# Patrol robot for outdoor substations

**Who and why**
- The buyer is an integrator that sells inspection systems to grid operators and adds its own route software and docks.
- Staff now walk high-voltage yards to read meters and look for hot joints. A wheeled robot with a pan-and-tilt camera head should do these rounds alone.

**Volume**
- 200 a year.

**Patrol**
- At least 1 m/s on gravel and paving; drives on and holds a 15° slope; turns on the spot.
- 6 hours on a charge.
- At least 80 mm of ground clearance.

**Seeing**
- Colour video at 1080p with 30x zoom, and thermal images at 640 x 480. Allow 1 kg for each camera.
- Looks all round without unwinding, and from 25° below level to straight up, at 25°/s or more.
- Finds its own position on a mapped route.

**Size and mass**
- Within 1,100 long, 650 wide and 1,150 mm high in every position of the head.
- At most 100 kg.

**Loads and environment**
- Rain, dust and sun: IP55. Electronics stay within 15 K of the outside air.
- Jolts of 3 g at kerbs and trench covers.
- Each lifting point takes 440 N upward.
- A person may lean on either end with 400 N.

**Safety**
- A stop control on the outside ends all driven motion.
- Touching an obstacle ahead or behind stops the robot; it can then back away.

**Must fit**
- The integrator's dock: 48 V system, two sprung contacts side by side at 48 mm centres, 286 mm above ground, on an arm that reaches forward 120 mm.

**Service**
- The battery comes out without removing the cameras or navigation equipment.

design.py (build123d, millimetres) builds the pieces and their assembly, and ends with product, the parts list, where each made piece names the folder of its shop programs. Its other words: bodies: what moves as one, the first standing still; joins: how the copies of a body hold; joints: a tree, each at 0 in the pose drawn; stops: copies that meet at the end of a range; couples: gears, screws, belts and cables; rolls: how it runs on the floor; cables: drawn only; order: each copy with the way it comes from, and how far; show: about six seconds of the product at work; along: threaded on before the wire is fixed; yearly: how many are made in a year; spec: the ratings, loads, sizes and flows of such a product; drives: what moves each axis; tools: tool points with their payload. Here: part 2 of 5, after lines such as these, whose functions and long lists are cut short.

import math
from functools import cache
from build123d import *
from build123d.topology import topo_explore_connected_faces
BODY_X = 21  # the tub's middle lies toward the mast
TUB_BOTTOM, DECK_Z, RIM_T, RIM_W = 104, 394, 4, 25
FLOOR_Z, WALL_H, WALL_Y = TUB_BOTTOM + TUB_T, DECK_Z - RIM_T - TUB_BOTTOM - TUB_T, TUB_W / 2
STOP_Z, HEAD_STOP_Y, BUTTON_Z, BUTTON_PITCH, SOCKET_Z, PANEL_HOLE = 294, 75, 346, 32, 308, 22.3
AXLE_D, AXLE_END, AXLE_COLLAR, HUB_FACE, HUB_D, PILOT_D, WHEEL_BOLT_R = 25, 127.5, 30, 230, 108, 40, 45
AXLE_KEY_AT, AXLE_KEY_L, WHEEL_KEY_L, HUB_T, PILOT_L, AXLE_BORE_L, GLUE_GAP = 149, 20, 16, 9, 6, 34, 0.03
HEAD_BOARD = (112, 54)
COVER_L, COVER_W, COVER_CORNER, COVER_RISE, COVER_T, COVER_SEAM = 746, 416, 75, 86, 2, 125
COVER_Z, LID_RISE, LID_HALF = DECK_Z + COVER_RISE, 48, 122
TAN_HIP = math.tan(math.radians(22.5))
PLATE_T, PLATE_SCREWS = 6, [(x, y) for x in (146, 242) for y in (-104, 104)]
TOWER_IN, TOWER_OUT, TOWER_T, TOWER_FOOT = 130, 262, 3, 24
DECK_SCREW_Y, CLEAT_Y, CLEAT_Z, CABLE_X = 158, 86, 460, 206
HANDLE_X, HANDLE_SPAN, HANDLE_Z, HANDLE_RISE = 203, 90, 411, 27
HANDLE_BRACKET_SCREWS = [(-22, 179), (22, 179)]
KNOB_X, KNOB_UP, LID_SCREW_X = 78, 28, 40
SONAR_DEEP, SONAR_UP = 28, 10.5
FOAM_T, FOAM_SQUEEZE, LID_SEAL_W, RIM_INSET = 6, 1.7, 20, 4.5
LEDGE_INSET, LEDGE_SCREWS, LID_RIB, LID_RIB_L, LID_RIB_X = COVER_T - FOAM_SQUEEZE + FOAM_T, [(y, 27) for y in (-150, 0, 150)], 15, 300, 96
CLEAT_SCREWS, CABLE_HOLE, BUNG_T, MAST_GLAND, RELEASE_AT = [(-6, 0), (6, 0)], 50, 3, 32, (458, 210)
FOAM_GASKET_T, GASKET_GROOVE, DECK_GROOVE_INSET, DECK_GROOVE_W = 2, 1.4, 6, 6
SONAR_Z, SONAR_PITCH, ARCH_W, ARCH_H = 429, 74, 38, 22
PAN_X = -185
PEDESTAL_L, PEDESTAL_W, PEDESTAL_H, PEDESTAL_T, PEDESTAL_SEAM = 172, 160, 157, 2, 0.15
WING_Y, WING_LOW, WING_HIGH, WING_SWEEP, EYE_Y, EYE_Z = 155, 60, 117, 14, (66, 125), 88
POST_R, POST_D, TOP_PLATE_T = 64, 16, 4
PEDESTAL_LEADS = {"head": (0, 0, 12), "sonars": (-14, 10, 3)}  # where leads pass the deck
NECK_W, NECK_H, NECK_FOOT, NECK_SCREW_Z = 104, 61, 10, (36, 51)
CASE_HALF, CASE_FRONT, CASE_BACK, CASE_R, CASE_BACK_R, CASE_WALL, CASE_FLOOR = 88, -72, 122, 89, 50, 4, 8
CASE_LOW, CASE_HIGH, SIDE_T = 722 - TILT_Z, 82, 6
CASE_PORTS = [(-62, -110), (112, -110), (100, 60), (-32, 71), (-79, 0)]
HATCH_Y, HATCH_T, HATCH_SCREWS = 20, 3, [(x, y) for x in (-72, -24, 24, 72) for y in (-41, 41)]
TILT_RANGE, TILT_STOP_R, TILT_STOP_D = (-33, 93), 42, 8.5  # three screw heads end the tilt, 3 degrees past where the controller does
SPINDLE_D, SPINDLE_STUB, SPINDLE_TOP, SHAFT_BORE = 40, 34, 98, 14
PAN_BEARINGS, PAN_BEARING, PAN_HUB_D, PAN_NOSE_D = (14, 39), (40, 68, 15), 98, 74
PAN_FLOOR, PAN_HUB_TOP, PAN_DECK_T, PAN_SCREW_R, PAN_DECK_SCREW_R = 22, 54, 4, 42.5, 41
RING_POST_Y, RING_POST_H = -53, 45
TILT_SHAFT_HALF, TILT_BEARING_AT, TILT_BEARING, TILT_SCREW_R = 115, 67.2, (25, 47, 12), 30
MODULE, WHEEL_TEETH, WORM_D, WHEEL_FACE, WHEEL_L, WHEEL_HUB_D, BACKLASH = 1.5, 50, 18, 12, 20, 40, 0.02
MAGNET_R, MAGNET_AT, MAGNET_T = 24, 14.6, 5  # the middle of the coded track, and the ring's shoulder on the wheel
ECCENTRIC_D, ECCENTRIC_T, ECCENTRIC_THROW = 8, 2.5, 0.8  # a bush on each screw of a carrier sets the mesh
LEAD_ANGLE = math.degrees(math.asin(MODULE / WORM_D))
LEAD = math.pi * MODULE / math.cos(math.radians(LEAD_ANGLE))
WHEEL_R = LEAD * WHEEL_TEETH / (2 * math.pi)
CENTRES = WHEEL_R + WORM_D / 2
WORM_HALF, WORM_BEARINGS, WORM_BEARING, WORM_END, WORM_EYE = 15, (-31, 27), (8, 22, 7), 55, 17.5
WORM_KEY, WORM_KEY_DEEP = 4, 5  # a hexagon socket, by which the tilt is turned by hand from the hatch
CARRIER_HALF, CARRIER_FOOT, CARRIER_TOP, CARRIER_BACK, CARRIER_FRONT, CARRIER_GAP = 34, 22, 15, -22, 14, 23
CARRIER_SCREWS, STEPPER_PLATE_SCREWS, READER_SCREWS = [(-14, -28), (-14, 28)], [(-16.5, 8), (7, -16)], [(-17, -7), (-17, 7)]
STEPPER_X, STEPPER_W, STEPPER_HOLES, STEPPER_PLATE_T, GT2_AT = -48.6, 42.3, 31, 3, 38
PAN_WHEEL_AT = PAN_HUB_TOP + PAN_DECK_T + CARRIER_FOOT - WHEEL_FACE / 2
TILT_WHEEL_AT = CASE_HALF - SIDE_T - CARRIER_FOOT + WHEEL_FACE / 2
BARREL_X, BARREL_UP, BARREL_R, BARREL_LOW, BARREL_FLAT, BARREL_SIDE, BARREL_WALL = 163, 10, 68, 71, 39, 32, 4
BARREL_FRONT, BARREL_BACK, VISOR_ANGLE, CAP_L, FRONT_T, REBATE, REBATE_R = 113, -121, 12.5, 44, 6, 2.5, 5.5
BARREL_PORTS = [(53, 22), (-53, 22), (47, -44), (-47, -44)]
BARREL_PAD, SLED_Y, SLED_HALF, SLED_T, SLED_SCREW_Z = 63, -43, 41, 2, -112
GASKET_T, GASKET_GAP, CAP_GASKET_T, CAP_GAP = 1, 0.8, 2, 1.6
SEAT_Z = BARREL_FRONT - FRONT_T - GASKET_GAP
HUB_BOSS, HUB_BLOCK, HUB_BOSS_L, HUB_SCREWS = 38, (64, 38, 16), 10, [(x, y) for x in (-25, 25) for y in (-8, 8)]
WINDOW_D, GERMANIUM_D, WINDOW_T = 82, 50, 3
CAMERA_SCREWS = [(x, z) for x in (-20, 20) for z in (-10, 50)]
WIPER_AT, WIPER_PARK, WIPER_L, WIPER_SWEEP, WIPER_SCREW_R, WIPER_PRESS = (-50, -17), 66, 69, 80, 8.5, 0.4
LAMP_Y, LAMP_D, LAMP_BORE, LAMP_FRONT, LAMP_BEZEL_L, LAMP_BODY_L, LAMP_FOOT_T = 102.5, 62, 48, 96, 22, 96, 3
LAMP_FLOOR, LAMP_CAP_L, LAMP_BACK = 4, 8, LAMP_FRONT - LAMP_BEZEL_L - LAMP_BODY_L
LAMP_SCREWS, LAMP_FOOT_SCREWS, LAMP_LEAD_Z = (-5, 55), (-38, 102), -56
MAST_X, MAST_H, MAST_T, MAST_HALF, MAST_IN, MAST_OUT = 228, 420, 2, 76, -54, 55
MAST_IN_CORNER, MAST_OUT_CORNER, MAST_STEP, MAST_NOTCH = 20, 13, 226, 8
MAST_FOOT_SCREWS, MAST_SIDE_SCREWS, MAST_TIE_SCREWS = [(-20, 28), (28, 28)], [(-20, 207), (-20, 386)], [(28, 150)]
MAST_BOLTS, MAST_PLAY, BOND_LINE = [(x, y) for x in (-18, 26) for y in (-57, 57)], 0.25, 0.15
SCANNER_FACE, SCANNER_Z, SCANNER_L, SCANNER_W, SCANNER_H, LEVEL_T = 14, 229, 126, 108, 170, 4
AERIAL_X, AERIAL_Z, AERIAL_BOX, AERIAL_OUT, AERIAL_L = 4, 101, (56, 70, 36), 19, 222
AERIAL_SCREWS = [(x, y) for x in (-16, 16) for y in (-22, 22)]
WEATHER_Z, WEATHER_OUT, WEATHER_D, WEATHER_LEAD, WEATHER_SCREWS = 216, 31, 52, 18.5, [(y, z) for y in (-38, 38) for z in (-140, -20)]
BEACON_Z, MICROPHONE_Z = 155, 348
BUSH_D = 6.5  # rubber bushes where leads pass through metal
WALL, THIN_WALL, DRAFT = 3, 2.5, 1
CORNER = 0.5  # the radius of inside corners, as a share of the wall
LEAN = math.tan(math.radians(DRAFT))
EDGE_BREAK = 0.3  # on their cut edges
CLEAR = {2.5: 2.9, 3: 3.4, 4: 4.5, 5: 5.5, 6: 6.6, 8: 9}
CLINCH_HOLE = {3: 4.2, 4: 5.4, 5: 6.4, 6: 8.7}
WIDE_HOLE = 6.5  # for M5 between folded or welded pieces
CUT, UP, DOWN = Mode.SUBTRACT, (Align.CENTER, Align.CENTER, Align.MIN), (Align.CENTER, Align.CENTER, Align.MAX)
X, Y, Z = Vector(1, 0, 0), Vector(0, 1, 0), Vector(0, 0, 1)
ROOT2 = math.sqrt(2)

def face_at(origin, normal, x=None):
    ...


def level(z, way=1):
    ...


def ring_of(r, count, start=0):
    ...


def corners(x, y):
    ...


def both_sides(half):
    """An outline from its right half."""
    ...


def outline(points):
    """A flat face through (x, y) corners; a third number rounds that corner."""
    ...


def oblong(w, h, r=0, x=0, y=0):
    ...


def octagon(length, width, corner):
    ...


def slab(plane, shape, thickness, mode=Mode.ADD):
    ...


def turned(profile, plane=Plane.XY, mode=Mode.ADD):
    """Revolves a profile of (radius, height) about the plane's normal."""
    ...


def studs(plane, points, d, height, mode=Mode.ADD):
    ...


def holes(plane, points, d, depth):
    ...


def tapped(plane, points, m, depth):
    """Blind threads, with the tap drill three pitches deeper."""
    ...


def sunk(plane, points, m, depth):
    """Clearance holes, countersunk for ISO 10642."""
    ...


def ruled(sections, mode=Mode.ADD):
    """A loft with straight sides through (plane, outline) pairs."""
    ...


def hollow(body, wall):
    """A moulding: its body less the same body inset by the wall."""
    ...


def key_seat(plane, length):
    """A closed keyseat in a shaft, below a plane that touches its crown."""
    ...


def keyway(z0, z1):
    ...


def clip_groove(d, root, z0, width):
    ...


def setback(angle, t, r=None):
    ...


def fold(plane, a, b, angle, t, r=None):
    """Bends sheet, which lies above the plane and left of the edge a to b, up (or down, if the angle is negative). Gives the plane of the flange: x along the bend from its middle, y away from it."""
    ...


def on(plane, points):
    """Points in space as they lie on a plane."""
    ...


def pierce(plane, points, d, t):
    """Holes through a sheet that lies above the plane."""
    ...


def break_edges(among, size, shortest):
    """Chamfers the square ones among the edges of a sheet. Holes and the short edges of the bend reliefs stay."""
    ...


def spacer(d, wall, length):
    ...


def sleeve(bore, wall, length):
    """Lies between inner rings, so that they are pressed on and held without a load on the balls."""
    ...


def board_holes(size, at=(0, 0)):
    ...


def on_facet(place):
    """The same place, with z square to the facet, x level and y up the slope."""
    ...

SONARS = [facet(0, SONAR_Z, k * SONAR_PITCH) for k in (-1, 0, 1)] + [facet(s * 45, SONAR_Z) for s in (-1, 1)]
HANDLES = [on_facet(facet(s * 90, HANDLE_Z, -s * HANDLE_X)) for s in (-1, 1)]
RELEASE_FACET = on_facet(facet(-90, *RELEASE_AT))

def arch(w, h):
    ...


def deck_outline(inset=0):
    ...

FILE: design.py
def end_cover(broken):
    t, top, back = COVER_T, level(COVER_Z, -1), setback(45, COVER_T)
    edge, slope, flare = deck_outline(back), COVER_RISE * ROOT2 - back, COVER_RISE * TAN_HIP + 0.5
    slab(top, edge, t)
    for k, (a, b) in enumerate(zip(edge, edge[1:])):
        a, b = Vector(a), Vector(b)
        way, start, end = (b - a).normalized(), k > 0, k < 4  # the hips are welded and ground
        a, b = a + way * 0.5 * start, b - way * 0.5 * end
        half = (b - a).length / 2
        slab(fold(top, a, b, 45, t), [(-half, 0), (half, 0), (half + flare * start, slope), (-half - flare * end, slope)], t)
    for place in SONARS:
        slab(Plane(on_facet(place)).offset(-t), arch(ARCH_W, ARCH_H * ROOT2), t, CUT)
    for place in HANDLES:
        holes(Plane(place), [(-HANDLE_SPAN / 2, 0), (HANDLE_SPAN / 2, 0)], CLEAR[5], t)
    holes(level(COVER_Z), PLATE_SCREWS, CLEAR[5], t)
    holes(level(COVER_Z), [(CABLE_X, 0)], 70, t)
    break_edges(edges(), broken, 5 * t)


def make_head_cover(broken=EDGE_BREAK):
    with BuildPart() as cover:
        end_cover(broken)
    return cover.part


def make_mast_cover(broken=EDGE_BREAK):
    with BuildPart() as cover:
        end_cover(broken)
        holes(Plane(RELEASE_FACET), [(0, 0)], 12.2, COVER_T)
    return cover.part


UNDER_COVER = face_at((-COVER_T * ROOT2, 0, 0), (-1, 0, -1), Y)


def sonar_cup_body(inset):
    def section(x):
        d = THIN_WALL - inset + LEAN * x
        return face_at((x, 0, -1 - d), X, Y), arch(ARCH_W + 2 * d, ARCH_H + 1 + 2 * d)
    with BuildPart() as body:
        ruled([section(inset - THIN_WALL - SONAR_DEEP), section(4)])
        fillet([e for e in body.edges() if e.center().X < 0], (1 + CORNER) * THIN_WALL - inset)
        split(bisect_by=UNDER_COVER, keep=Keep.TOP)
    return body.part


def make_sonar_cup():
    """Sits under an arch of the cover, and holds the sensor level."""
    with BuildPart() as cup:
        hollow(sonar_cup_body, THIN_WALL)
        holes(face_at((-SONAR_DEEP, 0, SONAR_UP), X), [(0, 0)], 16.2, THIN_WALL)
    return cup.part


def make_lid(broken=EDGE_BREAK):
    t, top, back = COVER_T, level(DECK_Z + LID_RISE, -1), setback(45, COVER_T)
    y, slope = COVER_W / 2 - LID_RISE - back, LID_RISE * ROOT2 - back
    with BuildPart() as lid:
        slab(top, oblong(2 * LID_HALF, 2 * y), t)
        for s in (1, -1):
            side = fold(top, (s * LID_HALF, s * y), (-s * LID_HALF, s * y), 45, t)
            slab(side, both_sides([(LID_HALF, 0), (LID_HALF, slope, 2)]), t)
            pierce(side, [(x, slope - KNOB_UP - t) for x in (-KNOB_X, KNOB_X)], 7, t)
        break_edges(lid.edges(), broken, 5 * t)
    return lid.part


def make_lid_rib():
    """An angle that keeps the lid flat on its seal"""
    w, t = LID_RIB, COVER_T
    with BuildPart() as rib:
        slab(level(-LID_RIB_L / 2), [(0, 0), (w, 0), (w, t), (t, t), (t, w), (0, w)], LID_RIB_L)
    return rib.part


def under_lid(inset, low, r=0):
    """A line that follows the lid's section at some depth under its outside; y up from the deck."""
    y, z = COVER_W / 2 - inset * ROOT2, LID_RISE - inset
    return [(y - low, low), (y - z, z, r), (z - y, z, r), (low - y, low)]


def make_lid_ledge():
    """Screwed to a tower, it backs the lid's seal"""
    t = COVER_T
    edge, lip = under_lid(LEDGE_INSET + 2 * t, 3), LID_SEAL_W - 2 * t
    with BuildPart() as ledge:
        slab(Plane.XY, [(-176, 3), (-160, 19), (160, 19), (176, 3), *edge], t)
        for k, (a, b) in enumerate(zip(edge, edge[1:])):
            a, b = Vector(a[:2]), Vector(b[:2])
            way = (b - a).normalized()
            a, b = a + way * 0.5 * (k > 0), b - way * 0.5 * (k < 2)
            slab(fold(Plane.XY, a, b, 90, t), oblong((b - a).length, lip, y=lip / 2), t)
        pierce(Plane.XY, LEDGE_SCREWS, CLEAR[4], t)
    return ledge.part


def make_lid_seal():
    """Lies on the ledge under the seam between lid and cover, its ends on the rim's seal"""
    with BuildPart() as seal:
        slab(Plane.XY, under_lid(LEDGE_INSET - FOAM_T, FOAM_T - 1, 2) + under_lid(LEDGE_INSET, FOAM_T - 1)[::-1], LID_SEAL_W)
    return seal.part


SLOPE_BACK = setback(135, TOWER_T)
SLOPE_Y = COVER_W / 2 - COVER_T * ROOT2 - SLOPE_BACK  # where a bracket on the rim folds back behind the slope


def make_handle_bracket():
    """Takes the handle's load from behind the cover to the tub's rim"""
    t, foot, x, y = TOWER_T, level(DECK_Z), HANDLE_SPAN / 2, SLOPE_Y
    hole = (HANDLE_Z - DECK_Z) * ROOT2 - COVER_T - SLOPE_BACK
    with BuildPart() as bracket:
        slab(foot, both_sides([(x - 7, WALL_Y + 1, 2), (x - 7, y - 6, 2), (x + 10, y - 6, 2), (x + 10, y)]), t)
        lug = fold(foot, (x + 10, y), (-x - 10, y), 135, t)
        slab(lug, both_sides([(x + 10, 0), (x + 10, hole + 10, 4), (x - 9, hole + 10, 4), (x - 15, 10, 4)]), t)
        pierce(lug, [(-x, hole), (x, hole)], CLEAR[5], t)
        pierce(foot, HANDLE_BRACKET_SCREWS, CLINCH_HOLE[5], t)
    return bracket.part


def make_lid_bracket():
    t, foot, back, y = TOWER_T, level(DECK_Z), SLOPE_BACK, SLOPE_Y
    with BuildPart() as bracket:
        slab(foot, both_sides([(KNOB_X + 16, 147, 3), (KNOB_X + 16, y), (KNOB_X - 16, y), (KNOB_X - 16, WALL_Y, 4)]), t)
        for x in (-KNOB_X, KNOB_X):
            lug = fold(foot, (x + 16, y), (x - 16, y), 135, t)
            slab(lug, both_sides([(16, 0), (16, KNOB_UP - back + 11, 5)]), t)
            pierce(lug, [(0, KNOB_UP - back)], CLINCH_HOLE[6], t)
        pierce(foot, [(-LID_SCREW_X, DECK_SCREW_Y), (LID_SCREW_X, DECK_SCREW_Y)], WIDE_HOLE, t)
    return bracket.part


def deck_ring(out):
    """A line so far outside the middle of a bright plate's groove."""
    inset = DECK_GROOVE_INSET - out
    return [(max(x, COVER_SEAM + inset), y, 5 + out) for x, y in deck_outline(inset)]


def deck_band(width):
    return outline(deck_ring(width / 2)) - outline(deck_ring(-width / 2))


def make_deck_gasket():
    with BuildPart() as gasket:
        slab(Plane.XY, deck_band(DECK_GROOVE_W - 1), FOAM_GASKET_T)
    return gasket.part


def bright_plate(cable_hole):
    slab(Plane.XY, [(*p, 2) for p in deck_outline(1)], PLATE_T)
    slab(Plane.XY, deck_band(DECK_GROOVE_W), GASKET_GROOVE, CUT)
    sunk(level(PLATE_T), PLATE_SCREWS, 5, PLATE_T)
    pierce(Plane.XY, [(CABLE_X, 0)], cable_hole, PLATE_T)


def make_pedestal_plate():
    with BuildPart() as plate:
        bright_plate(CABLE_HOLE)
        sunk(level(0, -1), [(BODY_X - PAN_X + x, y) for x, y in ring_of(POST_R, 4)], 6, PLATE_T)
    return plate.part


def make_mast_plate():
    with BuildPart() as plate:
        bright_plate(MAST_GLAND + 0.2)
        sunk(level(0, -1), [(MAST_X - BODY_X + x, y) for x, y in MAST_BOLTS], 5, PLATE_T)
    return plate.part


def make_pedestal_bung():
    """Keeps dust and the tub's air out of the shut pedestal. Knife slits let the leads in"""
    with BuildPart() as disc:
        studs(Plane.XY, [(BODY_X - CABLE_X - PAN_X, 0)], CABLE_HOLE - 0.3, BUNG_T)
        for x, y, d in PEDESTAL_LEADS.values():
            pierce(Plane.XY, [(x, y)], d, BUNG_T)
    return disc.part


# ======== Pedestal and neck, about the pan axis
WING_ROOT, POST_L = PEDESTAL_W / 2 + 4, PEDESTAL_H - PEDESTAL_T
WING_ANGLE = math.degrees(math.atan2(WING_SWEEP, WING_Y - WING_ROOT))
PEDESTAL_FRONT, PEDESTAL_BACK = face_at((-PEDESTAL_L / 2, 0, 0), X, Y), face_at((PEDESTAL_L / 2, 0, 0), -X, -Y)


def swept_back(y):
    return max(y - WING_ROOT, 0) * WING_SWEEP / (WING_Y - WING_ROOT)


EYES = [face_at((swept_back(y) - PEDESTAL_L / 2, s * y, EYE_Z), (-X).rotate(Axis.Z, -s * WING_ANGLE * (y > WING_ROOT)), Z) for y in EYE_Y for s in (-1, 1)]


def pedestal_cross(low, high, tip, r):
    y, t = PEDESTAL_W / 2, PEDESTAL_T
    return both_sides([(y, low), (y, WING_LOW, t), (tip, WING_LOW, r), (tip, WING_HIGH, r), (y, WING_HIGH, t), (y, high)])


def pedestal_shelf(plane, z, way):
    """The floor or the roof, folded from the edge of an end plate."""
    t, y = PEDESTAL_T, PEDESTAL_W / 2 - PEDESTAL_T - 0.1
    slab(fold(plane, (way * y, z), (-way * y, z), 90, t), oblong(2 * y, PEDESTAL_L - 3 * t, y=(PEDESTAL_L - 3 * t) / 2), t)


def make_pedestal_front(broken=EDGE_BREAK):
    """The face with the sensors, and the floor."""
    t, back = PEDESTAL_T, setback(WING_ANGLE, PEDESTAL_T)
    y, half, wing = WING_ROOT - back, (WING_HIGH - WING_LOW) / 2, math.hypot(WING_SWEEP, WING_Y - WING_ROOT) - back
    with BuildPart() as front:
        slab(PEDESTAL_FRONT, pedestal_cross(2 * t, PEDESTAL_H, y, 0), t)
        for s in (1, -1):
            slab(fold(PEDESTAL_FRONT, *[(s * y, WING_LOW), (s * y, WING_HIGH)][::s], WING_ANGLE, t), both_sides([(half, 0), (half, wing, 2 * t)]), t)
        pedestal_shelf(PEDESTAL_FRONT, 2 * t, -1)
        pierce(Plane.XY, [(0, 0)], 50, t)
        pierce(Plane.XY, ring_of(POST_R, 4), POST_D + 0.5, t)
        for eye in EYES:
            holes(eye, [(0, 0)], PANEL_HOLE, t)
        break_edges(front.edges(), broken, 5 * t)
    return front.part


def make_pedestal_back(broken=EDGE_BREAK):
    """The back, and the roof, which the neck clamps on the posts."""
    t = PEDESTAL_T
    with BuildPart() as back:
        slab(PEDESTAL_BACK, pedestal_cross(0, PEDESTAL_H - 2 * t, WING_Y, 2 * t), t)
        pedestal_shelf(PEDESTAL_BACK, PEDESTAL_H - 2 * t, 1)
        holes(level(PEDESTAL_H), [(0, 0)], 50, t)
        holes(level(PEDESTAL_H), ring_of(POST_R, 4), CLEAR[6], t)
        break_edges(back.edges(), broken, 5 * t)
    return back.part


WING_OUT, WING_LIP, WING_TIP = WING_Y - PEDESTAL_W / 2 - 3 * PEDESTAL_T, 12, swept_back(WING_Y) + 0.1
WING_CUT = WING_TIP * (1 - WING_LIP / WING_OUT) + 0.1  # how far the front lies back at the weld under a wing
SIDE_L = PEDESTAL_L / 2 - PEDESTAL_T - PEDESTAL_SEAM / 2  # a front and a rear shell meet in a seam down the middle of each side


def pedestal_side_plane(s):
    return face_at((0, s * PEDESTAL_W / 2, 0), Y * -s, X * s)


def pedestal_skirt(s, cut):
    """The wall under a wing, and the wing's underside, about their middle."""
    t, wall = PEDESTAL_T, pedestal_side_plane(s)
    x, out = SIDE_L / 2, WING_OUT - WING_LIP
    slab(wall, oblong(2 * x, WING_LOW - t, y=(WING_LOW - t) / 2), t)
    slab(fold(wall, (x, WING_LOW - t), (-x, WING_LOW - t), -90, t), [(s * x, 0), (s * x, out), (s * (cut - x), out), (-s * x, 1.5), (-s * x, 0)], t)


def pedestal_wing(s, cut):
    """The wall over a wing, its top and its end, with a lip that is welded to the skirt."""
    t, wall = PEDESTAL_T, pedestal_side_plane(s)
    x, rest, end = SIDE_L / 2, PEDESTAL_H - WING_HIGH - t, WING_HIGH - WING_LOW - 4 * t
    half, middle = x - cut / 2, s * cut / 2
    slab(wall, oblong(2 * x, rest, y=PEDESTAL_H - rest / 2), t)
    over = fold(wall, (-x, WING_HIGH + t), (x, WING_HIGH + t), -90, t)
    slab(over, [(-s * x, 0), (-s * x, WING_OUT), (s * (x - cut), WING_OUT), (s * x, 1.5), (s * x, 0)], t)
    outer = fold(over, (half - middle, WING_OUT), (-half - middle, WING_OUT), 90, t)
    slab(outer, oblong(2 * half, end, y=end / 2), t)
    slab(fold(outer, (half, end), (-half, end), 90, t), oblong(2 * half, WING_LIP, y=WING_LIP / 2), t)


def make_left_skirt():
    with BuildPart() as side:
        pedestal_skirt(-1, WING_CUT)
    return side.part


def make_right_skirt():
    with BuildPart() as side:
        pedestal_skirt(1, WING_CUT)
    return side.part


def make_rear_skirt():
    with BuildPart() as side:
        pedestal_skirt(1, 0)
    return side.part


def make_left_wing():
    with BuildPart() as side:
        pedestal_wing(-1, WING_TIP)
    return side.part


def make_right_wing():
    with BuildPart() as side:
        pedestal_wing(1, WING_TIP)
    return side.part


def make_rear_wing():
    with BuildPart() as side:
        pedestal_wing(1, 0)
    return side.part


def make_post():
    r = POST_D / 2 - 0.5
    with BuildPart() as post:
        turned([(0, 0), (r, 0), (r + 0.5, 0.5), (r + 0.5, POST_L - 0.5), (r, POST_L), (0, POST_L)])
        tapped(level(POST_L), [(0, 0)], 6, 16)
        tapped(level(0, -1), [(0, 0)], 6, 16)
    return post.part


def make_top_plate():
    with BuildPart() as plate:
        slab(Plane.XY, [(*p, 2) for p in octagon(PEDESTAL_L - 6, PEDESTAL_W - 4, 10)], TOP_PLATE_T)
        pierce(Plane.XY, [(0, 0)], 50, TOP_PLATE_T)
        pierce(Plane.XY, ring_of(POST_R, 4), CLEAR[6], TOP_PLATE_T)
    return plate.part


def drafted(shape, z0, z1, mode=Mode.ADD, draft=2):
    """A body between two heights whose section, a function of its inset, narrows upward."""
    loft([level(z) * outline(shape((z - z0) * math.tan(math.radians(draft)))) for z in (z0, z1)], mode=mode)


def neck_outside(stock=0):
    """With stock, as it is cast."""
    w, top, lean = NECK_W + 3, NECK_H + stock, stock * math.tan(math.radians(2))
    drafted(lambda d: oblong(w + 2 * (lean - d), w + 2 * (lean - d), 10 + lean - d), -stock, top)
    drafted(lambda d: [(x, y, 20 + lean - d) for x, y in ring_of(80 + (lean - d) / math.cos(math.pi / 8), 8)], -stock, NECK_FOOT)
    fillet(faces().filter_by(Plane.XY).sort_by(Axis.Z)[1].inner_wires()[0].edges(), 2.5)
    for turn in range(0, 360, 90):  # a rib each side of each bolt
        for y in (-17, 17):
            loft([(Rot(0, 0, turn) * Pos(0, 0, z)) * outline(oblong(reach - 48, t, 1.4, (reach + 48) / 2, y)) for z, reach, t in ((NECK_FOOT - 1, 67, 5), (38, 53.5, 3.5))])


def neck_room(stock=0):
    """The hollow round the spindle's boss"""
    w, low, lean = NECK_W - 10, NECK_H - SPINDLE_STUB, stock * math.tan(math.radians(2))
    with BuildPart() as room:
        drafted(lambda d: oblong(w + 2 * (lean - d), w + 2 * (lean - d), 6 + lean - d), -stock, NECK_H - 8)
        turned([(0, low), (27, low), (28, NECK_H), (0, NECK_H)], mode=CUT)
        slab(face_at((20, 0, 0), X, Y), both_sides([(7, low + 1), (8, NECK_H)]), 40, CUT)
        fillet([e for e in room.edges() if e.center().Z > low + 2 and abs(e.center().Y) < 9 and e.center().X > 20 and e.center().Z < NECK_H - 9], 2.5)
        fillet(room.edges().group_by(Axis.Z)[-1], 2)
    return room.part


NECK_SIDE, NECK_SCREW_HEAD = face_at((56, 0, 0), X, Y), (10, 11)


def make_neck():
    with BuildPart() as neck:
        neck_outside()
        add(neck_room(), mode=CUT)
        turned([(0, 0), (SPINDLE_D / 2, 0), (SPINDLE_D / 2, NECK_H - 0.5), (SPINDLE_D / 2 + 0.5, NECK_H), (0, NECK_H)], mode=CUT)
        pierce(Plane.XY, ring_of(POST_R, 4), CLEAR[6], NECK_FOOT)
        holes(NECK_SIDE, [(0, z) for z in NECK_SCREW_Z], CLEAR[5], 40)  # two screws hold the spindle
        holes(NECK_SIDE, [(0, z) for z in NECK_SCREW_Z], *NECK_SCREW_HEAD)
    return neck.part


# ======== Pan axis, heights over the neck
def make_spindle():
    r, bore, stub, top, small = SPINDLE_D / 2, SHAFT_BORE / 2, SPINDLE_D / 2 - 0.015, SPINDLE_TOP, AXLE_D / 2
    with BuildPart() as spindle:
        turned([(bore + 1, -SPINDLE_STUB), (stub - 1, -SPINDLE_STUB), (stub, 1 - SPINDLE_STUB), (stub, 0), (22.5, 0), (22.5, PAN_BEARINGS[0] - 0.8), (22, PAN_BEARINGS[0]), (r, PAN_BEARINGS[0]),
                (r, PAN_WHEEL_AT - 1), (r - 1, PAN_WHEEL_AT), (small, PAN_WHEEL_AT), (small, top - 0.5), (small - 0.5, top), (bore, top), (bore, 1 - SPINDLE_STUB)])
        clip_groove(SPINDLE_D, 37.5, PAN_HUB_TOP, 1.85)  # DIN 471, 40
        clip_groove(AXLE_D, 23.9, PAN_WHEEL_AT + WHEEL_L, 1.3)
        key_seat(face_at((small, 0, PAN_WHEEL_AT + WHEEL_L / 2), X, Z), WHEEL_KEY_L)
        holes(face_at((r, 0, -NECK_H), X, Y), [(0, z) for z in NECK_SCREW_Z], 5, r - 5)
        tapped(level(top), [(0, -9.5), (0, 9.5)], 2.5, 6)
    return spindle.part


def make_pan_hub():
    r, nose, seat = PAN_HUB_D / 2, PAN_NOSE_D / 2 - 0.03, PAN_BEARING[1] / 2
    with BuildPart() as hub:
        turned([(31.5, 2), (nose - 1, 2), (nose, 3), (nose, PAN_FLOOR), (r, PAN_FLOOR), (r, PAN_HUB_TOP - 0.5), (r - 0.5, PAN_HUB_TOP), (seat + 0.6, PAN_HUB_TOP), (seat, PAN_HUB_TOP - 0.6),
                (seat, PAN_BEARINGS[0]), (31, PAN_BEARINGS[0]), (31, 2.5)])
        tapped(level(PAN_FLOOR, -1), ring_of(PAN_SCREW_R, 4), 5, 10)
        tapped(level(PAN_HUB_TOP), ring_of(PAN_DECK_SCREW_R, 4, 45), 4, 10)
    return hub.part


PAN_SPACER_L = PAN_BEARINGS[1] - PAN_BEARINGS[0] - PAN_BEARING[2]


def make_pan_spacer():
    with BuildPart() as ring:
        spacer(PAN_BEARING[1], 3.5, PAN_SPACER_L)
    return ring.part


def make_pan_sleeve():
    with BuildPart() as ring:
        sleeve(SPINDLE_D, 3, PAN_SPACER_L)
    return ring.part


ECCENTRIC_SEATS = [(CENTRES - x, -z - ECCENTRIC_THROW) for x, z in CARRIER_SCREWS]  # from the wheel's axis: toward the worm, and along it


def make_pan_deck():
    """Retains the pan bearings, and carries the pan's worm."""
    with BuildPart() as deck:
        slab(Plane.XY, both_sides([(10, RING_POST_Y - 7, 6), (42, -34, 10), (42, 70, 6)]), PAN_DECK_T)
        pierce(Plane.XY, [(0, 0)], 61, PAN_DECK_T)
        pierce(Plane.XY, ring_of(PAN_DECK_SCREW_R, 4, 45), CLEAR[4], PAN_DECK_T)
        pierce(Plane.XY, [(along, out) for out, along in ECCENTRIC_SEATS], ECCENTRIC_D, PAN_DECK_T)
        pierce(Plane.XY, [(0, RING_POST_Y)], 4, PAN_DECK_T)
    return deck.part


def make_slip_ring_arm():
    """Takes the slip ring's rotor round with the head, so that its leads carry no torque."""
    with BuildPart() as arm:
        slab(Plane.XY, oblong(14, 14 - RING_POST_Y, 7, y=RING_POST_Y / 2), COVER_T)
        pierce(Plane.XY, [(0, 0)], 7.2, COVER_T)
        pierce(Plane.XY, [(0, RING_POST_Y)], CLEAR[4], COVER_T)
    return arm.part


# ======== Worm set: the worm turns about z, the wheel lies toward +x, the carrier's foot toward -y
def wheel_blank(teeth=True):
    r, hub = AXLE_D / 2, WHEEL_HUB_D / 2
    rim = [(WHEEL_R + MODULE, 0), (WHEEL_R + MODULE, WHEEL_FACE)] if teeth else [(hub, 0)]
    turned([(r + 0.5, 0), *rim, (hub + 2, WHEEL_FACE), (hub + 2, MAGNET_AT), (hub, MAGNET_AT), (hub, WHEEL_L - 0.5), (hub - 0.5, WHEEL_L), (r + 0.5, WHEEL_L), (r, WHEEL_L - 0.5), (r, 0.5)])


def make_worm_wheel():
    """Hobbed without a throat, it is run in on its hardened worm before the mesh is set"""
    slant = math.atan(math.tan(math.radians(20)) / math.cos(math.radians(LEAD_ANGLE)))
    base, tip, root = WHEEL_R * math.cos(slant), WHEEL_R + MODULE, WHEEL_R - 1.25 * MODULE

    def flank(r, middle, side):
        a = math.acos(base / r)
        half = (LEAD / 2 - BACKLASH) / (2 * WHEEL_R) + math.tan(slant) - slant - math.tan(a) + a
        return Vector(r * math.cos(middle + side * half), r * math.sin(middle + side * half))

    edges, step = [], 2 * math.pi / WHEEL_TEETH
    for k in range(WHEEL_TEETH):
        a = k * step
        edges += [Edge.make_three_point_arc(*[flank(r, a, -1) for r in (root, WHEEL_R, tip)]), Edge.make_line(flank(tip, a, -1), flank(tip, a, 1)),
                  Edge.make_three_point_arc(*[flank(r, a, 1) for r in (tip, WHEEL_R, root)]), Edge.make_line(flank(root, a, 1), flank(root, a + step, -1))]
    twist = math.degrees(WHEEL_FACE / 2 * math.tan(math.radians(LEAD_ANGLE)) / WHEEL_R)
    with BuildPart() as wheel:
        loft([Location((0, 0, z), (0, 0, turn)) * Face(Wire(edges)) for z, turn in ((0, -twist), (WHEEL_FACE, twist))], ruled=True)
        pierce(Plane.XY, [(0, 0)], WHEEL_HUB_D - 4, WHEEL_FACE)
        wheel_blank(teeth=False)
        keyway(0, WHEEL_L)
    return wheel.part


WORM_ROOT, WORM_TIP = WORM_D / 2 - 1.25 * MODULE, WORM_D / 2 + MODULE
WORM_GROOVE = LEAD / 2 + BACKLASH - 2.5 * MODULE * math.tan(math.radians(20))  # its width at the root


def worm_blank(stock=0):
    """With stock, as it is before its journals are ground."""
    a, b, j = WORM_BEARINGS[0], WORM_BEARINGS[1], WORM_BEARING[0] / 2 + stock
    turned([(0, a), (j - 0.4, a), (j, a + 0.4), (j, a + 7), (6, a + 7), (6, -WORM_HALF), (WORM_ROOT, -WORM_HALF), (WORM_TIP, 2 - WORM_HALF), (WORM_TIP, WORM_HALF - 2), (WORM_ROOT, WORM_HALF), (6, WORM_HALF),
            (6, b), (j, b), (j, WORM_END - 0.4), (j - 0.4, WORM_END), (0, WORM_END)])


def make_worm():
    wide = WORM_GROOVE / 2 + (WORM_TIP + 0.2 - WORM_ROOT) * math.tan(math.radians(20))
    section = Plane.XZ * outline([(WORM_ROOT, -WORM_GROOVE / 2), (WORM_TIP + 0.2, -wide), (WORM_TIP + 0.2, wide), (WORM_ROOT, WORM_GROOVE / 2)])
    groove = Pos(0, 0, LEAD / 2) * Rot(0, 0, 180) * sweep(section, Helix(LEAD, LEAD, WORM_D / 2), is_frenet=True)
    with BuildPart() as worm:
        worm_blank()
        holes(level(WORM_BEARINGS[0], -1), [(0, 0)], WORM_KEY + 0.1, WORM_KEY_DEEP + 2)  # drilled, then broached
        slab(level(WORM_BEARINGS[0]), hexagon(WORM_KEY), WORM_KEY_DEEP, CUT)
        for k in range(-4, 3):
            add(Pos(0, 0, k * LEAD) * groove, mode=CUT)
    return worm.part


CARRIER_SOLE, CARRIER_ROOF = face_at((0, -CARRIER_FOOT, 0), -Y, X), face_at((0, CARRIER_TOP, 0), Y, X)
CARRIER_FORK = [(CARRIER_BACK, -CARRIER_HALF), (CARRIER_FRONT, -CARRIER_HALF), (CARRIER_FRONT, -CARRIER_GAP), (-12, -CARRIER_GAP, 7.5), (-12, CARRIER_GAP, 7.5), (CARRIER_FRONT, CARRIER_GAP), (CARRIER_FRONT, CARRIER_HALF), (CARRIER_BACK, CARRIER_HALF)]


def make_worm_carrier():
    h, seat = CARRIER_HALF, (WORM_BEARING[1] + GLUE_GAP) / 2
    with BuildPart() as carrier:
        slab(CARRIER_SOLE.offset(-CARRIER_FOOT - CARRIER_TOP), CARRIER_FORK, CARRIER_FOOT + CARRIER_TOP)
        turned([(0, -h), (WORM_EYE / 2, -h), (WORM_EYE / 2, WORM_BEARINGS[0]), (seat, WORM_BEARINGS[0]), (seat, h - 0.4), (seat + 0.4, h), (0, h)], mode=CUT)
        tapped(CARRIER_SOLE, CARRIER_SCREWS, 5, 11)
        tapped(level(h), STEPPER_PLATE_SCREWS, 4, 7)
        tapped(CARRIER_ROOF, READER_SCREWS, 3, 7)
    return carrier.part


STEPPER_SCREWS = [(STEPPER_X + x, y) for x, y in corners(STEPPER_HOLES / 2, STEPPER_HOLES / 2)]


def make_stepper_plate():
    """Retains the worm's bearing; its slots tension the belt."""
    t = STEPPER_PLATE_T
    with BuildPart() as plate:
        slab(Plane.XY, [(STEPPER_X - 22, -21, 3), (CARRIER_FRONT, -21, 3), (CARRIER_FRONT, CARRIER_TOP, 3), (-18, CARRIER_TOP), (-24, 21), (STEPPER_X - 22, 21, 3)], t)
        pierce(Plane.XY, [(0, 0)], WORM_EYE, t)
        slab(Plane.XY, oblong(25.4, 22.4, 11.2, STEPPER_X + 0.5), t, CUT)
        for x, y in STEPPER_SCREWS:
            slab(Plane.XY, oblong(CLEAR[3] + 3, CLEAR[3], CLEAR[3] / 2, x + 0.5, y), t, CUT)
        pierce(Plane.XY, STEPPER_PLATE_SCREWS, CLEAR[4], t)
    return plate.part


# ======== Tilt housing: z along the tilt axis, x to the back, y up
def case_outline(inset, floor=None):
    low, high = CASE_LOW + (floor or inset), CASE_HIGH - inset
    with BuildSketch() as shape:
        Circle(CASE_R - inset)
        add(outline(oblong(200, 40, y=high + 20)), mode=CUT)
        add(outline([(CASE_FRONT + inset, low, 5.5), (CASE_BACK - inset, low, 5.5), (CASE_BACK - inset, high, CASE_BACK_R - inset), (0, high), (0, 0), (CASE_FRONT + inset, 0)]))
    return shape.sketch


def case_section():
    with BuildSketch() as room:
        add(case_outline(CASE_WALL, CASE_FLOOR))
        with Locations(*CASE_PORTS):
            Circle(7.5, mode=CUT)
        fillet([v for v in room.vertices() if any(abs(math.dist((v.X, v.Y), port) - 7.5) < 0.01 for port in CASE_PORTS)], 2)
    with BuildSketch() as section:
        add(case_outline(0))
        add(room.sketch, mode=CUT)
    return section.sketch


HATCH_OPENING, HATCH_REBATE, SIDE_REBATE = oblong(128, 60, 8), oblong(140, 72, 14), 2
CASE_TOP, CASE_UNDER = face_at((HATCH_Y, CASE_HIGH, 0), Y, Z), face_at((0, CASE_LOW, 0), -Y, Z)


def make_tilt_housing():
    with BuildPart() as case:
        slab(level(-CASE_HALF), case_section(), 2 * CASE_HALF)
        for s in (1, -1):
            slab(level(s * (CASE_HALF - SIDE_T) - SIDE_T * (s < 0)), case_outline(SIDE_REBATE), SIDE_T, CUT)
            tapped(level(s * (CASE_HALF - SIDE_T), s), [(x, s * y) for x, y in CASE_PORTS], 4, 10)
        slab(CASE_TOP.offset(-CASE_WALL - 1), HATCH_OPENING, CASE_WALL + 1, CUT)
        slab(CASE_TOP.offset(-GASKET_GROOVE), HATCH_REBATE, GASKET_GROOVE, CUT)
        holes(CASE_TOP, HATCH_SCREWS, 4, CASE_WALL)
        holes(CASE_UNDER, [(0, 0)], PAN_NOSE_D, CASE_FLOOR)
        holes(CASE_UNDER, ring_of(PAN_SCREW_R, 4), CLEAR[5], CASE_FLOOR)
    return case.part


def side_plate(s):
    """z = 0 is its outside."""
    outside = level(0, s)
    slab(level(-SIDE_T * (s > 0)), case_outline(SIDE_REBATE + 0.3), SIDE_T)
    holes(outside, [(0, 0)], 48.2, SIDE_T)
    sunk(outside, [(x, s * y) for x, y in CASE_PORTS] + ring_of(TILT_SCREW_R, 4, 45), 4, SIDE_T)


def make_drive_side_plate():
    with BuildPart() as plate:
        side_plate(1)
        holes(level(0), ECCENTRIC_SEATS, ECCENTRIC_D, SIDE_T)
    return plate.part


TILT_STOP_SPAN = 2 * math.degrees(math.asin(TILT_STOP_D / 2 / TILT_STOP_R))
TILT_STOPS = [ring_of(TILT_STOP_R, 1, end + s * TILT_STOP_SPAN)[0] for end, s in zip(TILT_RANGE, (-1, 1))]


def make_idle_side_plate():
    with BuildPart() as plate:
        side_plate(-1)
        holes(level(0, -1), TILT_STOPS, 5, SIDE_T)
    return plate.part


def make_hatch():
    """The head board hangs under it, and comes out with it"""
    with BuildPart() as hatch:
        slab(Plane.XY, oblong(164, 98, 5), HATCH_T)
        sunk(level(HATCH_T), HATCH_SCREWS, 4, HATCH_T)
        pierce(Plane.XY, board_holes(HEAD_BOARD), 3, HATCH_T)  # plain holes for flush clinch studs
    return hatch.part

def make_hatch_gasket():
    with BuildPart() as gasket:
        slab(Plane.XY, oblong(139, 71, 13.5), FOAM_GASKET_T)
        slab(Plane.XY, HATCH_OPENING, FOAM_GASKET_T, CUT)
    return gasket.part


def make_tilt_bearing_housing():
    """z outward from the middle of the tilt shaft"""
    z0, z1, seat, inside = TILT_BEARING_AT, TILT_BEARING_AT + TILT_BEARING[2], TILT_BEARING[1] / 2, CASE_HALF - SIDE_T
    with BuildPart() as housing:
        turned([(seat + 0.5, z0), (35.5, z0), (36, z0 + 0.5), (36, inside), (24, inside), (24, CASE_HALF - 0.6), (23.4, CASE_HALF), (20.5, CASE_HALF), (20, CASE_HALF - 0.5), (20, z1), (seat, z1), (seat, z0 + 0.5)])
        holes(level(inside), ring_of(TILT_SCREW_R, 4, 45), 4, inside - z0)
    return housing.part


HUB_AT = BARREL_X - BARREL_PAD
TILT_KEYS = [(s * (HUB_AT + 3), AXLE_KEY_L) for s in (-1, 1)] + [(TILT_WHEEL_AT - WHEEL_L / 2, WHEEL_KEY_L)]
TILT_SLOT = oblong(56, 10, 5, -15)


def make_tilt_shaft():
    r, h, bore = AXLE_D / 2, TILT_SHAFT_HALF, SHAFT_BORE / 2
    with BuildPart() as shaft:
        turned([(bore + 1, -h), (r - 0.8, -h), (r, 0.8 - h), (r, h - 0.8), (r - 0.8, h), (bore + 1, h), (bore, h - 1), (bore, 1 - h)])
        for z in (-TILT_BEARING_AT, TILT_BEARING_AT - 1.3, TILT_WHEEL_AT - WHEEL_L - 1.3):
            clip_groove(AXLE_D, 23.9, z, 1.3)
        for z, length in TILT_KEYS:
            key_seat(face_at((r, 0, z), X, Z), length)
        slab(face_at((-3, 0, 0), -X, Z), TILT_SLOT, 12, CUT)  # the camera leads enter here
    return shaft.part


# ======== Camera barrels
def barrel_outline(inset, corner=1.5):
    slope = math.atan2(BARREL_LOW - BARREL_SIDE, BARREL_R - BARREL_FLAT)
    r = BARREL_R - inset
    return both_sides([(BARREL_FLAT - inset * math.tan(slope / 2), inset - BARREL_LOW, corner), (r, inset * math.tan(math.pi / 4 - slope / 2) - BARREL_SIDE, corner), (r, r, r)])


def barrel_section():
    bore = outline(barrel_outline(BARREL_WALL))
    with BuildSketch() as room:
        add(bore)
        add(outline(oblong(12, 10, 2, y=BARREL_R - 3)), mode=CUT)  # takes the lamp's screws
        for s in (1, -1):
            add(outline(oblong(6, 50, x=s * (BARREL_PAD + 3), y=-8)), mode=CUT)
            add(outline([(s * 47.5, 16.5, 5), (s * 64, 16.5), (s * 60, 27.5), (s * 47.5, 27.5, 5)]), mode=CUT)
            add(outline([(s * 37, -49.5, 1), (s * 52, -49.5), (s * 60, -37), (s * 37, -37, 1)]), mode=CUT)
            add(outline(oblong(8, SLED_T + 0.4, x=s * (SLED_HALF + 0.3 - 4), y=SLED_Y + SLED_T / 2 + 0.2)))
        fillet([v for v in room.vertices() if round(v.Y, 1) in (27.5, -49.5) and bore.outer_wire().distance_to(v) < 0.01], 1.5)
    with BuildSketch() as section:
        add(outline(barrel_outline(0)))
        add(room.sketch, mode=CUT)
    return section.sketch


VISOR = face_at((0, -BARREL_LOW, BARREL_FRONT), Z.rotate(Axis.X, VISOR_ANGLE), X)
SLED_SCREW = face_at((0, -BARREL_LOW, SLED_SCREW_Z), -Y, X)


def barrel(s):
    """s: the side on which the tilt shaft enters."""
    slab(level(BARREL_BACK), barrel_section(), 280)
    split(bisect_by=VISOR, keep=Keep.BOTTOM)
    slab(level(SEAT_Z), barrel_outline(REBATE, REBATE_R), 50, CUT)
    tapped(level(SEAT_Z), BARREL_PORTS, 4, 9)
    tapped(level(BARREL_BACK, -1), [(x, -y) for x, y in BARREL_PORTS], 4, 12)
    side = face_at((s * BARREL_R, -BARREL_UP, 0), X * s, Z)
    holes(side, [(0, 0)], HUB_BOSS, BARREL_R - BARREL_PAD)
    sunk(side, HUB_SCREWS, 4, BARREL_R - BARREL_PAD)
    sunk(SLED_SCREW, [(0, 0)], 4, BARREL_WALL)


def make_zoom_barrel():
    with BuildPart() as tube:
        barrel(1)
        holes(face_at((BARREL_R, -BARREL_UP, 0), X, Z), [(-TILT_STOP_R, 0)], 5, BARREL_R - BARREL_PAD)
        crown = face_at((0, BARREL_R, 0), Y, Z)
        holes(crown, [(z, 0) for z in LAMP_FOOT_SCREWS], 4, 8)
        holes(crown, [(LAMP_LEAD_Z, 0)], BUSH_D, 8)
    return tube.part


def make_thermal_barrel():
    with BuildPart() as tube:
        barrel(-1)
    return tube.part


HUB_BORE, HUB_PILOT, HUB_OUTLINE = AXLE_D + 0.02, HUB_BOSS - 0.06, oblong(*HUB_BLOCK[:2], 3)


def make_barrel_hub():
    """z outward along the shaft from the barrel's inner wall, x along the line of sight"""
    r, boss, (length, width, depth) = HUB_BORE / 2, HUB_PILOT / 2, HUB_BLOCK
    with BuildPart() as hub:
        slab(Plane.XY, HUB_OUTLINE, depth)
        turned([(0, -HUB_BOSS_L), (boss - 0.5, -HUB_BOSS_L), (boss, 0.5 - HUB_BOSS_L), (boss, 0), (0, 0)])
        turned([(0, -HUB_BOSS_L), (r + 0.5, -HUB_BOSS_L), (r, 0.5 - HUB_BOSS_L), (r, depth), (0, depth)], mode=CUT)
        keyway(-HUB_BOSS_L, depth)
        holes(level(depth), HUB_SCREWS, 4, depth)
        holes(face_at((-length / 2, 0, depth / 2), -X), [(0, 0)], 6, length / 2)
    return hub.part


def front_plate(aperture):
    """z = 0 is its outside."""
    slab(level(-FRONT_T), barrel_outline(REBATE + 0.35, REBATE_R), FRONT_T)
    holes(Plane.XY, [(0, 0)], WINDOW_SEAT, WINDOW_T)
    holes(Plane.XY, [(0, 0)], aperture, FRONT_T)
    holes(Plane.XY, BARREL_PORTS, CLEAR[4], FRONT_T)


WINDOW_SEAT, WIPER_PILOT, WIPER_GLAND, WIPER_SCREW_HEAD = WINDOW_D + 0.3, (12.1, 2.1), (6.5, 3.8), (5.1, 0.8)
WIPER_SCREWS = [(WIPER_AT[0], WIPER_AT[1] + s * WIPER_SCREW_R) for s in (-1, 1)]


def make_zoom_front():
    with BuildPart() as plate:
        front_plate(WINDOW_D - 8)
        holes(Plane.XY, [WIPER_AT], CLEAR[4], FRONT_T)
        for bore in (WIPER_PILOT, WIPER_GLAND):  # the motor's boss, and an O-ring 4 x 1.5 on its shaft
            holes(level(-FRONT_T, -1), [(WIPER_AT[0], -WIPER_AT[1])], *bore)
        holes(Plane.XY, WIPER_SCREWS, CLEAR[2.5], FRONT_T)
        holes(Plane.XY, WIPER_SCREWS, *WIPER_SCREW_HEAD)
    return plate.part


def make_thermal_front():
    with BuildPart() as plate:
        front_plate(WINDOW_D - 22)
    return plate.part


def make_thermal_ring():
    """Holds the germanium window from outside."""
    r, glass = WINDOW_D / 2, GERMANIUM_D / 2
    with BuildPart() as ring:
        turned([(glass + 0.1, -FRONT_T), (r - 11.05, -FRONT_T), (r - 11.05, -WINDOW_T), (r, -WINDOW_T), (r, 0.5), (r - 0.5, 1), (glass - 1, 1), (glass - 2, 0), (glass - 2, -1), (glass + 0.1, -1)])
    return ring.part


def barrel_seal(outside, t):
    slab(Plane.XY, outside, t)
    slab(Plane.XY, barrel_outline(BARREL_WALL + 2, 5), t, CUT)
    studs(Plane.XY, BARREL_PORTS, 11, t)
    pierce(Plane.XY, BARREL_PORTS, CLEAR[4], t)


def make_barrel_gasket():
    with BuildPart() as gasket:
        barrel_seal(barrel_outline(REBATE + 0.2, REBATE_R), GASKET_T)
    return gasket.part


def make_cap_gasket():
    """Soft rubber, 40 Shore A, that covers the barrel's whole end and the cap's rim."""
    with BuildPart() as gasket:
        barrel_seal(barrel_outline(0, 3), CAP_GASKET_T)
    return gasket.part


CAP_LIP, CAP_RIM = 7, 2.4


def barrel_cap_body(inset):
    """z = 0 is its joint face; it closes toward -z. The screws lie in scallops."""
    f = inset / WALL
    rows = [(CAP_L - 14 - 0.6 * f, 2 + 2.8 * f), (CAP_L - 6 - 1.7 * f, 5 + 2.3 * f), (CAP_L - 1.5 - 2.6 * f, 10 + 1.4 * f), (CAP_L - inset, 17 + 0.4 * f)]
    with BuildPart() as body:
        ruled([(level(-z), barrel_outline(d, 3)) for z, d in ((0, CAP_RIM * f) if inset else (CAP_LIP, 0.1), *rows)])
        if not inset:
            ruled([(level(-z), barrel_outline(LEAN * z - 1, 3)) for z in (0, CAP_LIP)])
        for x, y in BARREL_PORTS:
            heading = Pos(x, y) * Rot(0, 0, math.degrees(math.atan2(y * (0.8 if y < 0 else 1), x)))
            ruled([(Plane(heading * Pos(0, 0, -z)), oblong(40 + 2 * r, 2 * r, r - 0.01, 20)) for z in (CAP_LIP - inset, CAP_L + 1) for r in [4.3 + inset + LEAN * z]], CUT)
        if inset:
            with Locations(*BARREL_PORTS):
                Cone(3.2 + inset / 2, 3 + inset / 2, CAP_LIP, align=DOWN, mode=CUT)
        if inset == WALL:
            fillet([e for e in body.edges() if e.center().Z < -0.1], CORNER * CAP_RIM)
    return body.part


def make_barrel_cap():
    with BuildPart() as cap:
        hollow(barrel_cap_body, WALL)
        holes(Plane.XY, BARREL_PORTS, CLEAR[4], CAP_LIP)
        holes(level(-CAP_L, -1), [(0, 35)], 12.2, WALL)  # membrane vent
    return cap.part


def make_sled():
    """Slides in the barrel's slots, and a screw draws its tail down on the floor; y along the line of sight"""
    t, tail, half = SLED_T, SLED_SCREW_Z + 14, 15
    leg = SLED_Y + BARREL_LOW - BARREL_WALL - 3 * t
    with BuildPart() as sled:
        slab(Plane.XY, both_sides([(half, tail), (half, tail + 6, 2), (SLED_HALF, tail + 6, 2), (SLED_HALF, SEAT_Z - 2, 2)]), t)
        down = fold(Plane.XY, (-half, tail), (half, tail), -90, t)
        slab(down, oblong(2 * half, leg, y=leg / 2), t)
        foot = fold(down, (half, leg), (-half, leg), 90, t)
        slab(foot, both_sides([(half, 0), (half, 15, 3)]), t)
        pierce(foot, on(foot, [(0, SLED_SCREW_Z, 0)]), CLINCH_HOLE[4], t)
        pierce(Plane.XY, CAMERA_SCREWS, CLEAR[3], t)
    return sled.part


def make_wiper_arm():
    """z = 0 is the window's face. At each end of the sweep the sector on its hub meets the head of a motor screw"""
    free = 90 - math.degrees(math.asin(2.27 / WIPER_SCREW_R))
    with BuildPart() as arm:
        revolve(Plane.XZ.rotated((0, 0, WIPER_SWEEP - WIPER_PARK - free)) * outline([(4, 0.5), (10.5, 0.5), (10.5, 3), (4, 3)]), Axis.Z, 2 * free - WIPER_SWEEP)
        turned([(0, 0.5), (5.8, 0.5), (5.8, 11, 2.5), (0, 11)])
        slab(level(5), [(0, -3.5), (WIPER_L, -1.8, 1.2), (WIPER_L, 1.8, 1.2), (0, 3.5)], 5)
        slab(level(4), oblong(WIPER_L - 17, 3, x=(WIPER_L + 13) / 2), 1)
        with BuildSketch(level(0.5)):
            Circle(2.1)
            with Locations((2.6, 0)):
                Rectangle(2, 4, mode=CUT)
        extrude(amount=6.5, mode=CUT)
    return arm.part


def lamp_section():
    with BuildSketch() as section:
        Circle(LAMP_D / 2 - 1)
        with PolarLocations(LAMP_D / 2 - 0.5, 21, -60, 315):
            Circle(2.2, mode=CUT)
        add(outline(oblong(14, 8, 1, y=LAMP_FOOT_T + BARREL_R - LAMP_Y + 4)))
        Circle(LAMP_BORE / 2, mode=CUT)
    return section.sketch


def make_lamp_body():
    with BuildPart() as body:
        slab(Plane.XY, lamp_section(), LAMP_BODY_L)
        holes(face_at((0, LAMP_FOOT_T + BARREL_R - LAMP_Y, -LAMP_BACK), -Y, Z), [(z, 0) for z in LAMP_SCREWS], 4, 10)
    return body.part


def make_lamp_bezel():
    r, plug, h = LAMP_D / 2, LAMP_BORE / 2 - 0.1, LAMP_BEZEL_L
    with BuildPart() as bezel:
        turned([(3.25, -6), (plug - 0.5, -6), (plug, -5.5), (plug, 0), (r, 0), (r, h - 1.5), (r - 1.5, h), (26.1, h), (26.1, h - 4), (24, h - 4), (24, LAMP_FLOOR), (3.25, LAMP_FLOOR)])
    return bezel.part


def make_lamp_cap():
    r, plug = LAMP_D / 2 - 1, LAMP_BORE / 2 - 0.1
    with BuildPart() as cap:
        turned([(BUSH_D / 2, -LAMP_CAP_L), (r - 4, -LAMP_CAP_L), (r, -4), (r, 0), (plug, 0), (plug, 4.5), (plug - 0.5, 5), (BUSH_D / 2, 5)])
    return cap.part


def make_lamp_foot():
    """x along the line of sight; z = 0 lies on the barrel."""
    a, b = LAMP_FOOT_SCREWS
    with BuildPart() as foot:
        slab(Plane.XY, oblong(b - a + 14, 15, 5, (a + b) / 2), LAMP_FOOT_T)
        pierce(Plane.XY, [(a, 0), (b, 0)], CLEAR[4], LAMP_FOOT_T)
        sunk(level(0, -1), [(z, 0) for z in LAMP_SCREWS], 4, LAMP_FOOT_T)
    return foot.part


# ======== Mast
def mast_side(s):
    return face_at((0, s * MAST_HALF, 0), Y * s, X * -s)


def on_side(s, points):
    return [(-s * x, z) for x, z in points]


MAST_INNER, MAST_OUTER = face_at((MAST_IN, 0, 0), -X, -Y), face_at((MAST_OUT, 0, 0), X, Y)


def make_mast_shell(broken=EDGE_BREAK):
    t, back = MAST_T, setback(45, MAST_T)
    half, tall, corner = MAST_HALF - MAST_IN_CORNER - back, MAST_H - 2 * t, MAST_IN_CORNER * ROOT2 - 2 * back
    start, inner = MAST_IN + MAST_IN_CORNER + back, face_at((MAST_IN, 0, 0), X, Y)
    wall = MAST_H - t - 0.2
    with BuildPart() as shell:
        slab(inner, oblong(2 * half, tall, y=tall / 2), t)
        for s in (1, -1):
            high = tall - 3
            edge = [(s * half, 0), (s * half, high)][::s]
            bevel = fold(inner, *edge, 45, t)
            slab(bevel, [(s * high / 2, 0), (s * high / 2, corner), (s * (high / 2 - wall), corner), (s * (high / 2 - wall), 1), (-s * high / 2, 1), (-s * high / 2, 0)], t)
            side = fold(bevel, *[(s * high / 2, corner), (s * (high / 2 - wall), corner)][::s], 45, t)
            far = MAST_OUT - MAST_OUT_CORNER - 1
            slab(side, on(side, [(start, 0, 0), (far, 0, 0), (far, 0, MAST_STEP - t - 0.2), (MAST_NOTCH, 0, MAST_STEP - t - 0.2), (MAST_NOTCH, 0, wall), (start, 0, wall)]), t)
            holes(mast_side(s), on_side(s, MAST_FOOT_SCREWS + MAST_SIDE_SCREWS), WIDE_HOLE, t)
            holes(mast_side(s), on_side(s, MAST_TIE_SCREWS), CLEAR[5], t)
            holes(mast_side(s), on_side(s, [(AERIAL_X + x, AERIAL_Z + z) for x, z in AERIAL_SCREWS]), CLINCH_HOLE[3], t)
            holes(mast_side(s), on_side(s, [(AERIAL_X, AERIAL_Z - 10)]), BUSH_D, t)
        cap = fold(inner, (half - 3, tall), (3 - half, tall), 90, t)
        slab(cap, both_sides([(half - 3, 0), (half - 3, 0.5), (half + 5, 0.5), (MAST_HALF, MAST_IN_CORNER - 2 * t), (MAST_HALF, SCANNER_FACE - MAST_IN - 2 * t, 2)]), t)
        holes(MAST_INNER, [(0, MICROPHONE_Z)], 12.2, t)
        holes(MAST_INNER, [(y, WEATHER_Z + z) for y, z in WEATHER_SCREWS], CLINCH_HOLE[4], t)
        holes(MAST_INNER, [(0, WEATHER_Z + WEATHER_LEAD)], BUSH_D, t)
        break_edges([e for e in shell.edges() if abs(e.center().Z - wall) > 0.5], broken, 5 * t)  # not in the cap's weld
    return shell.part
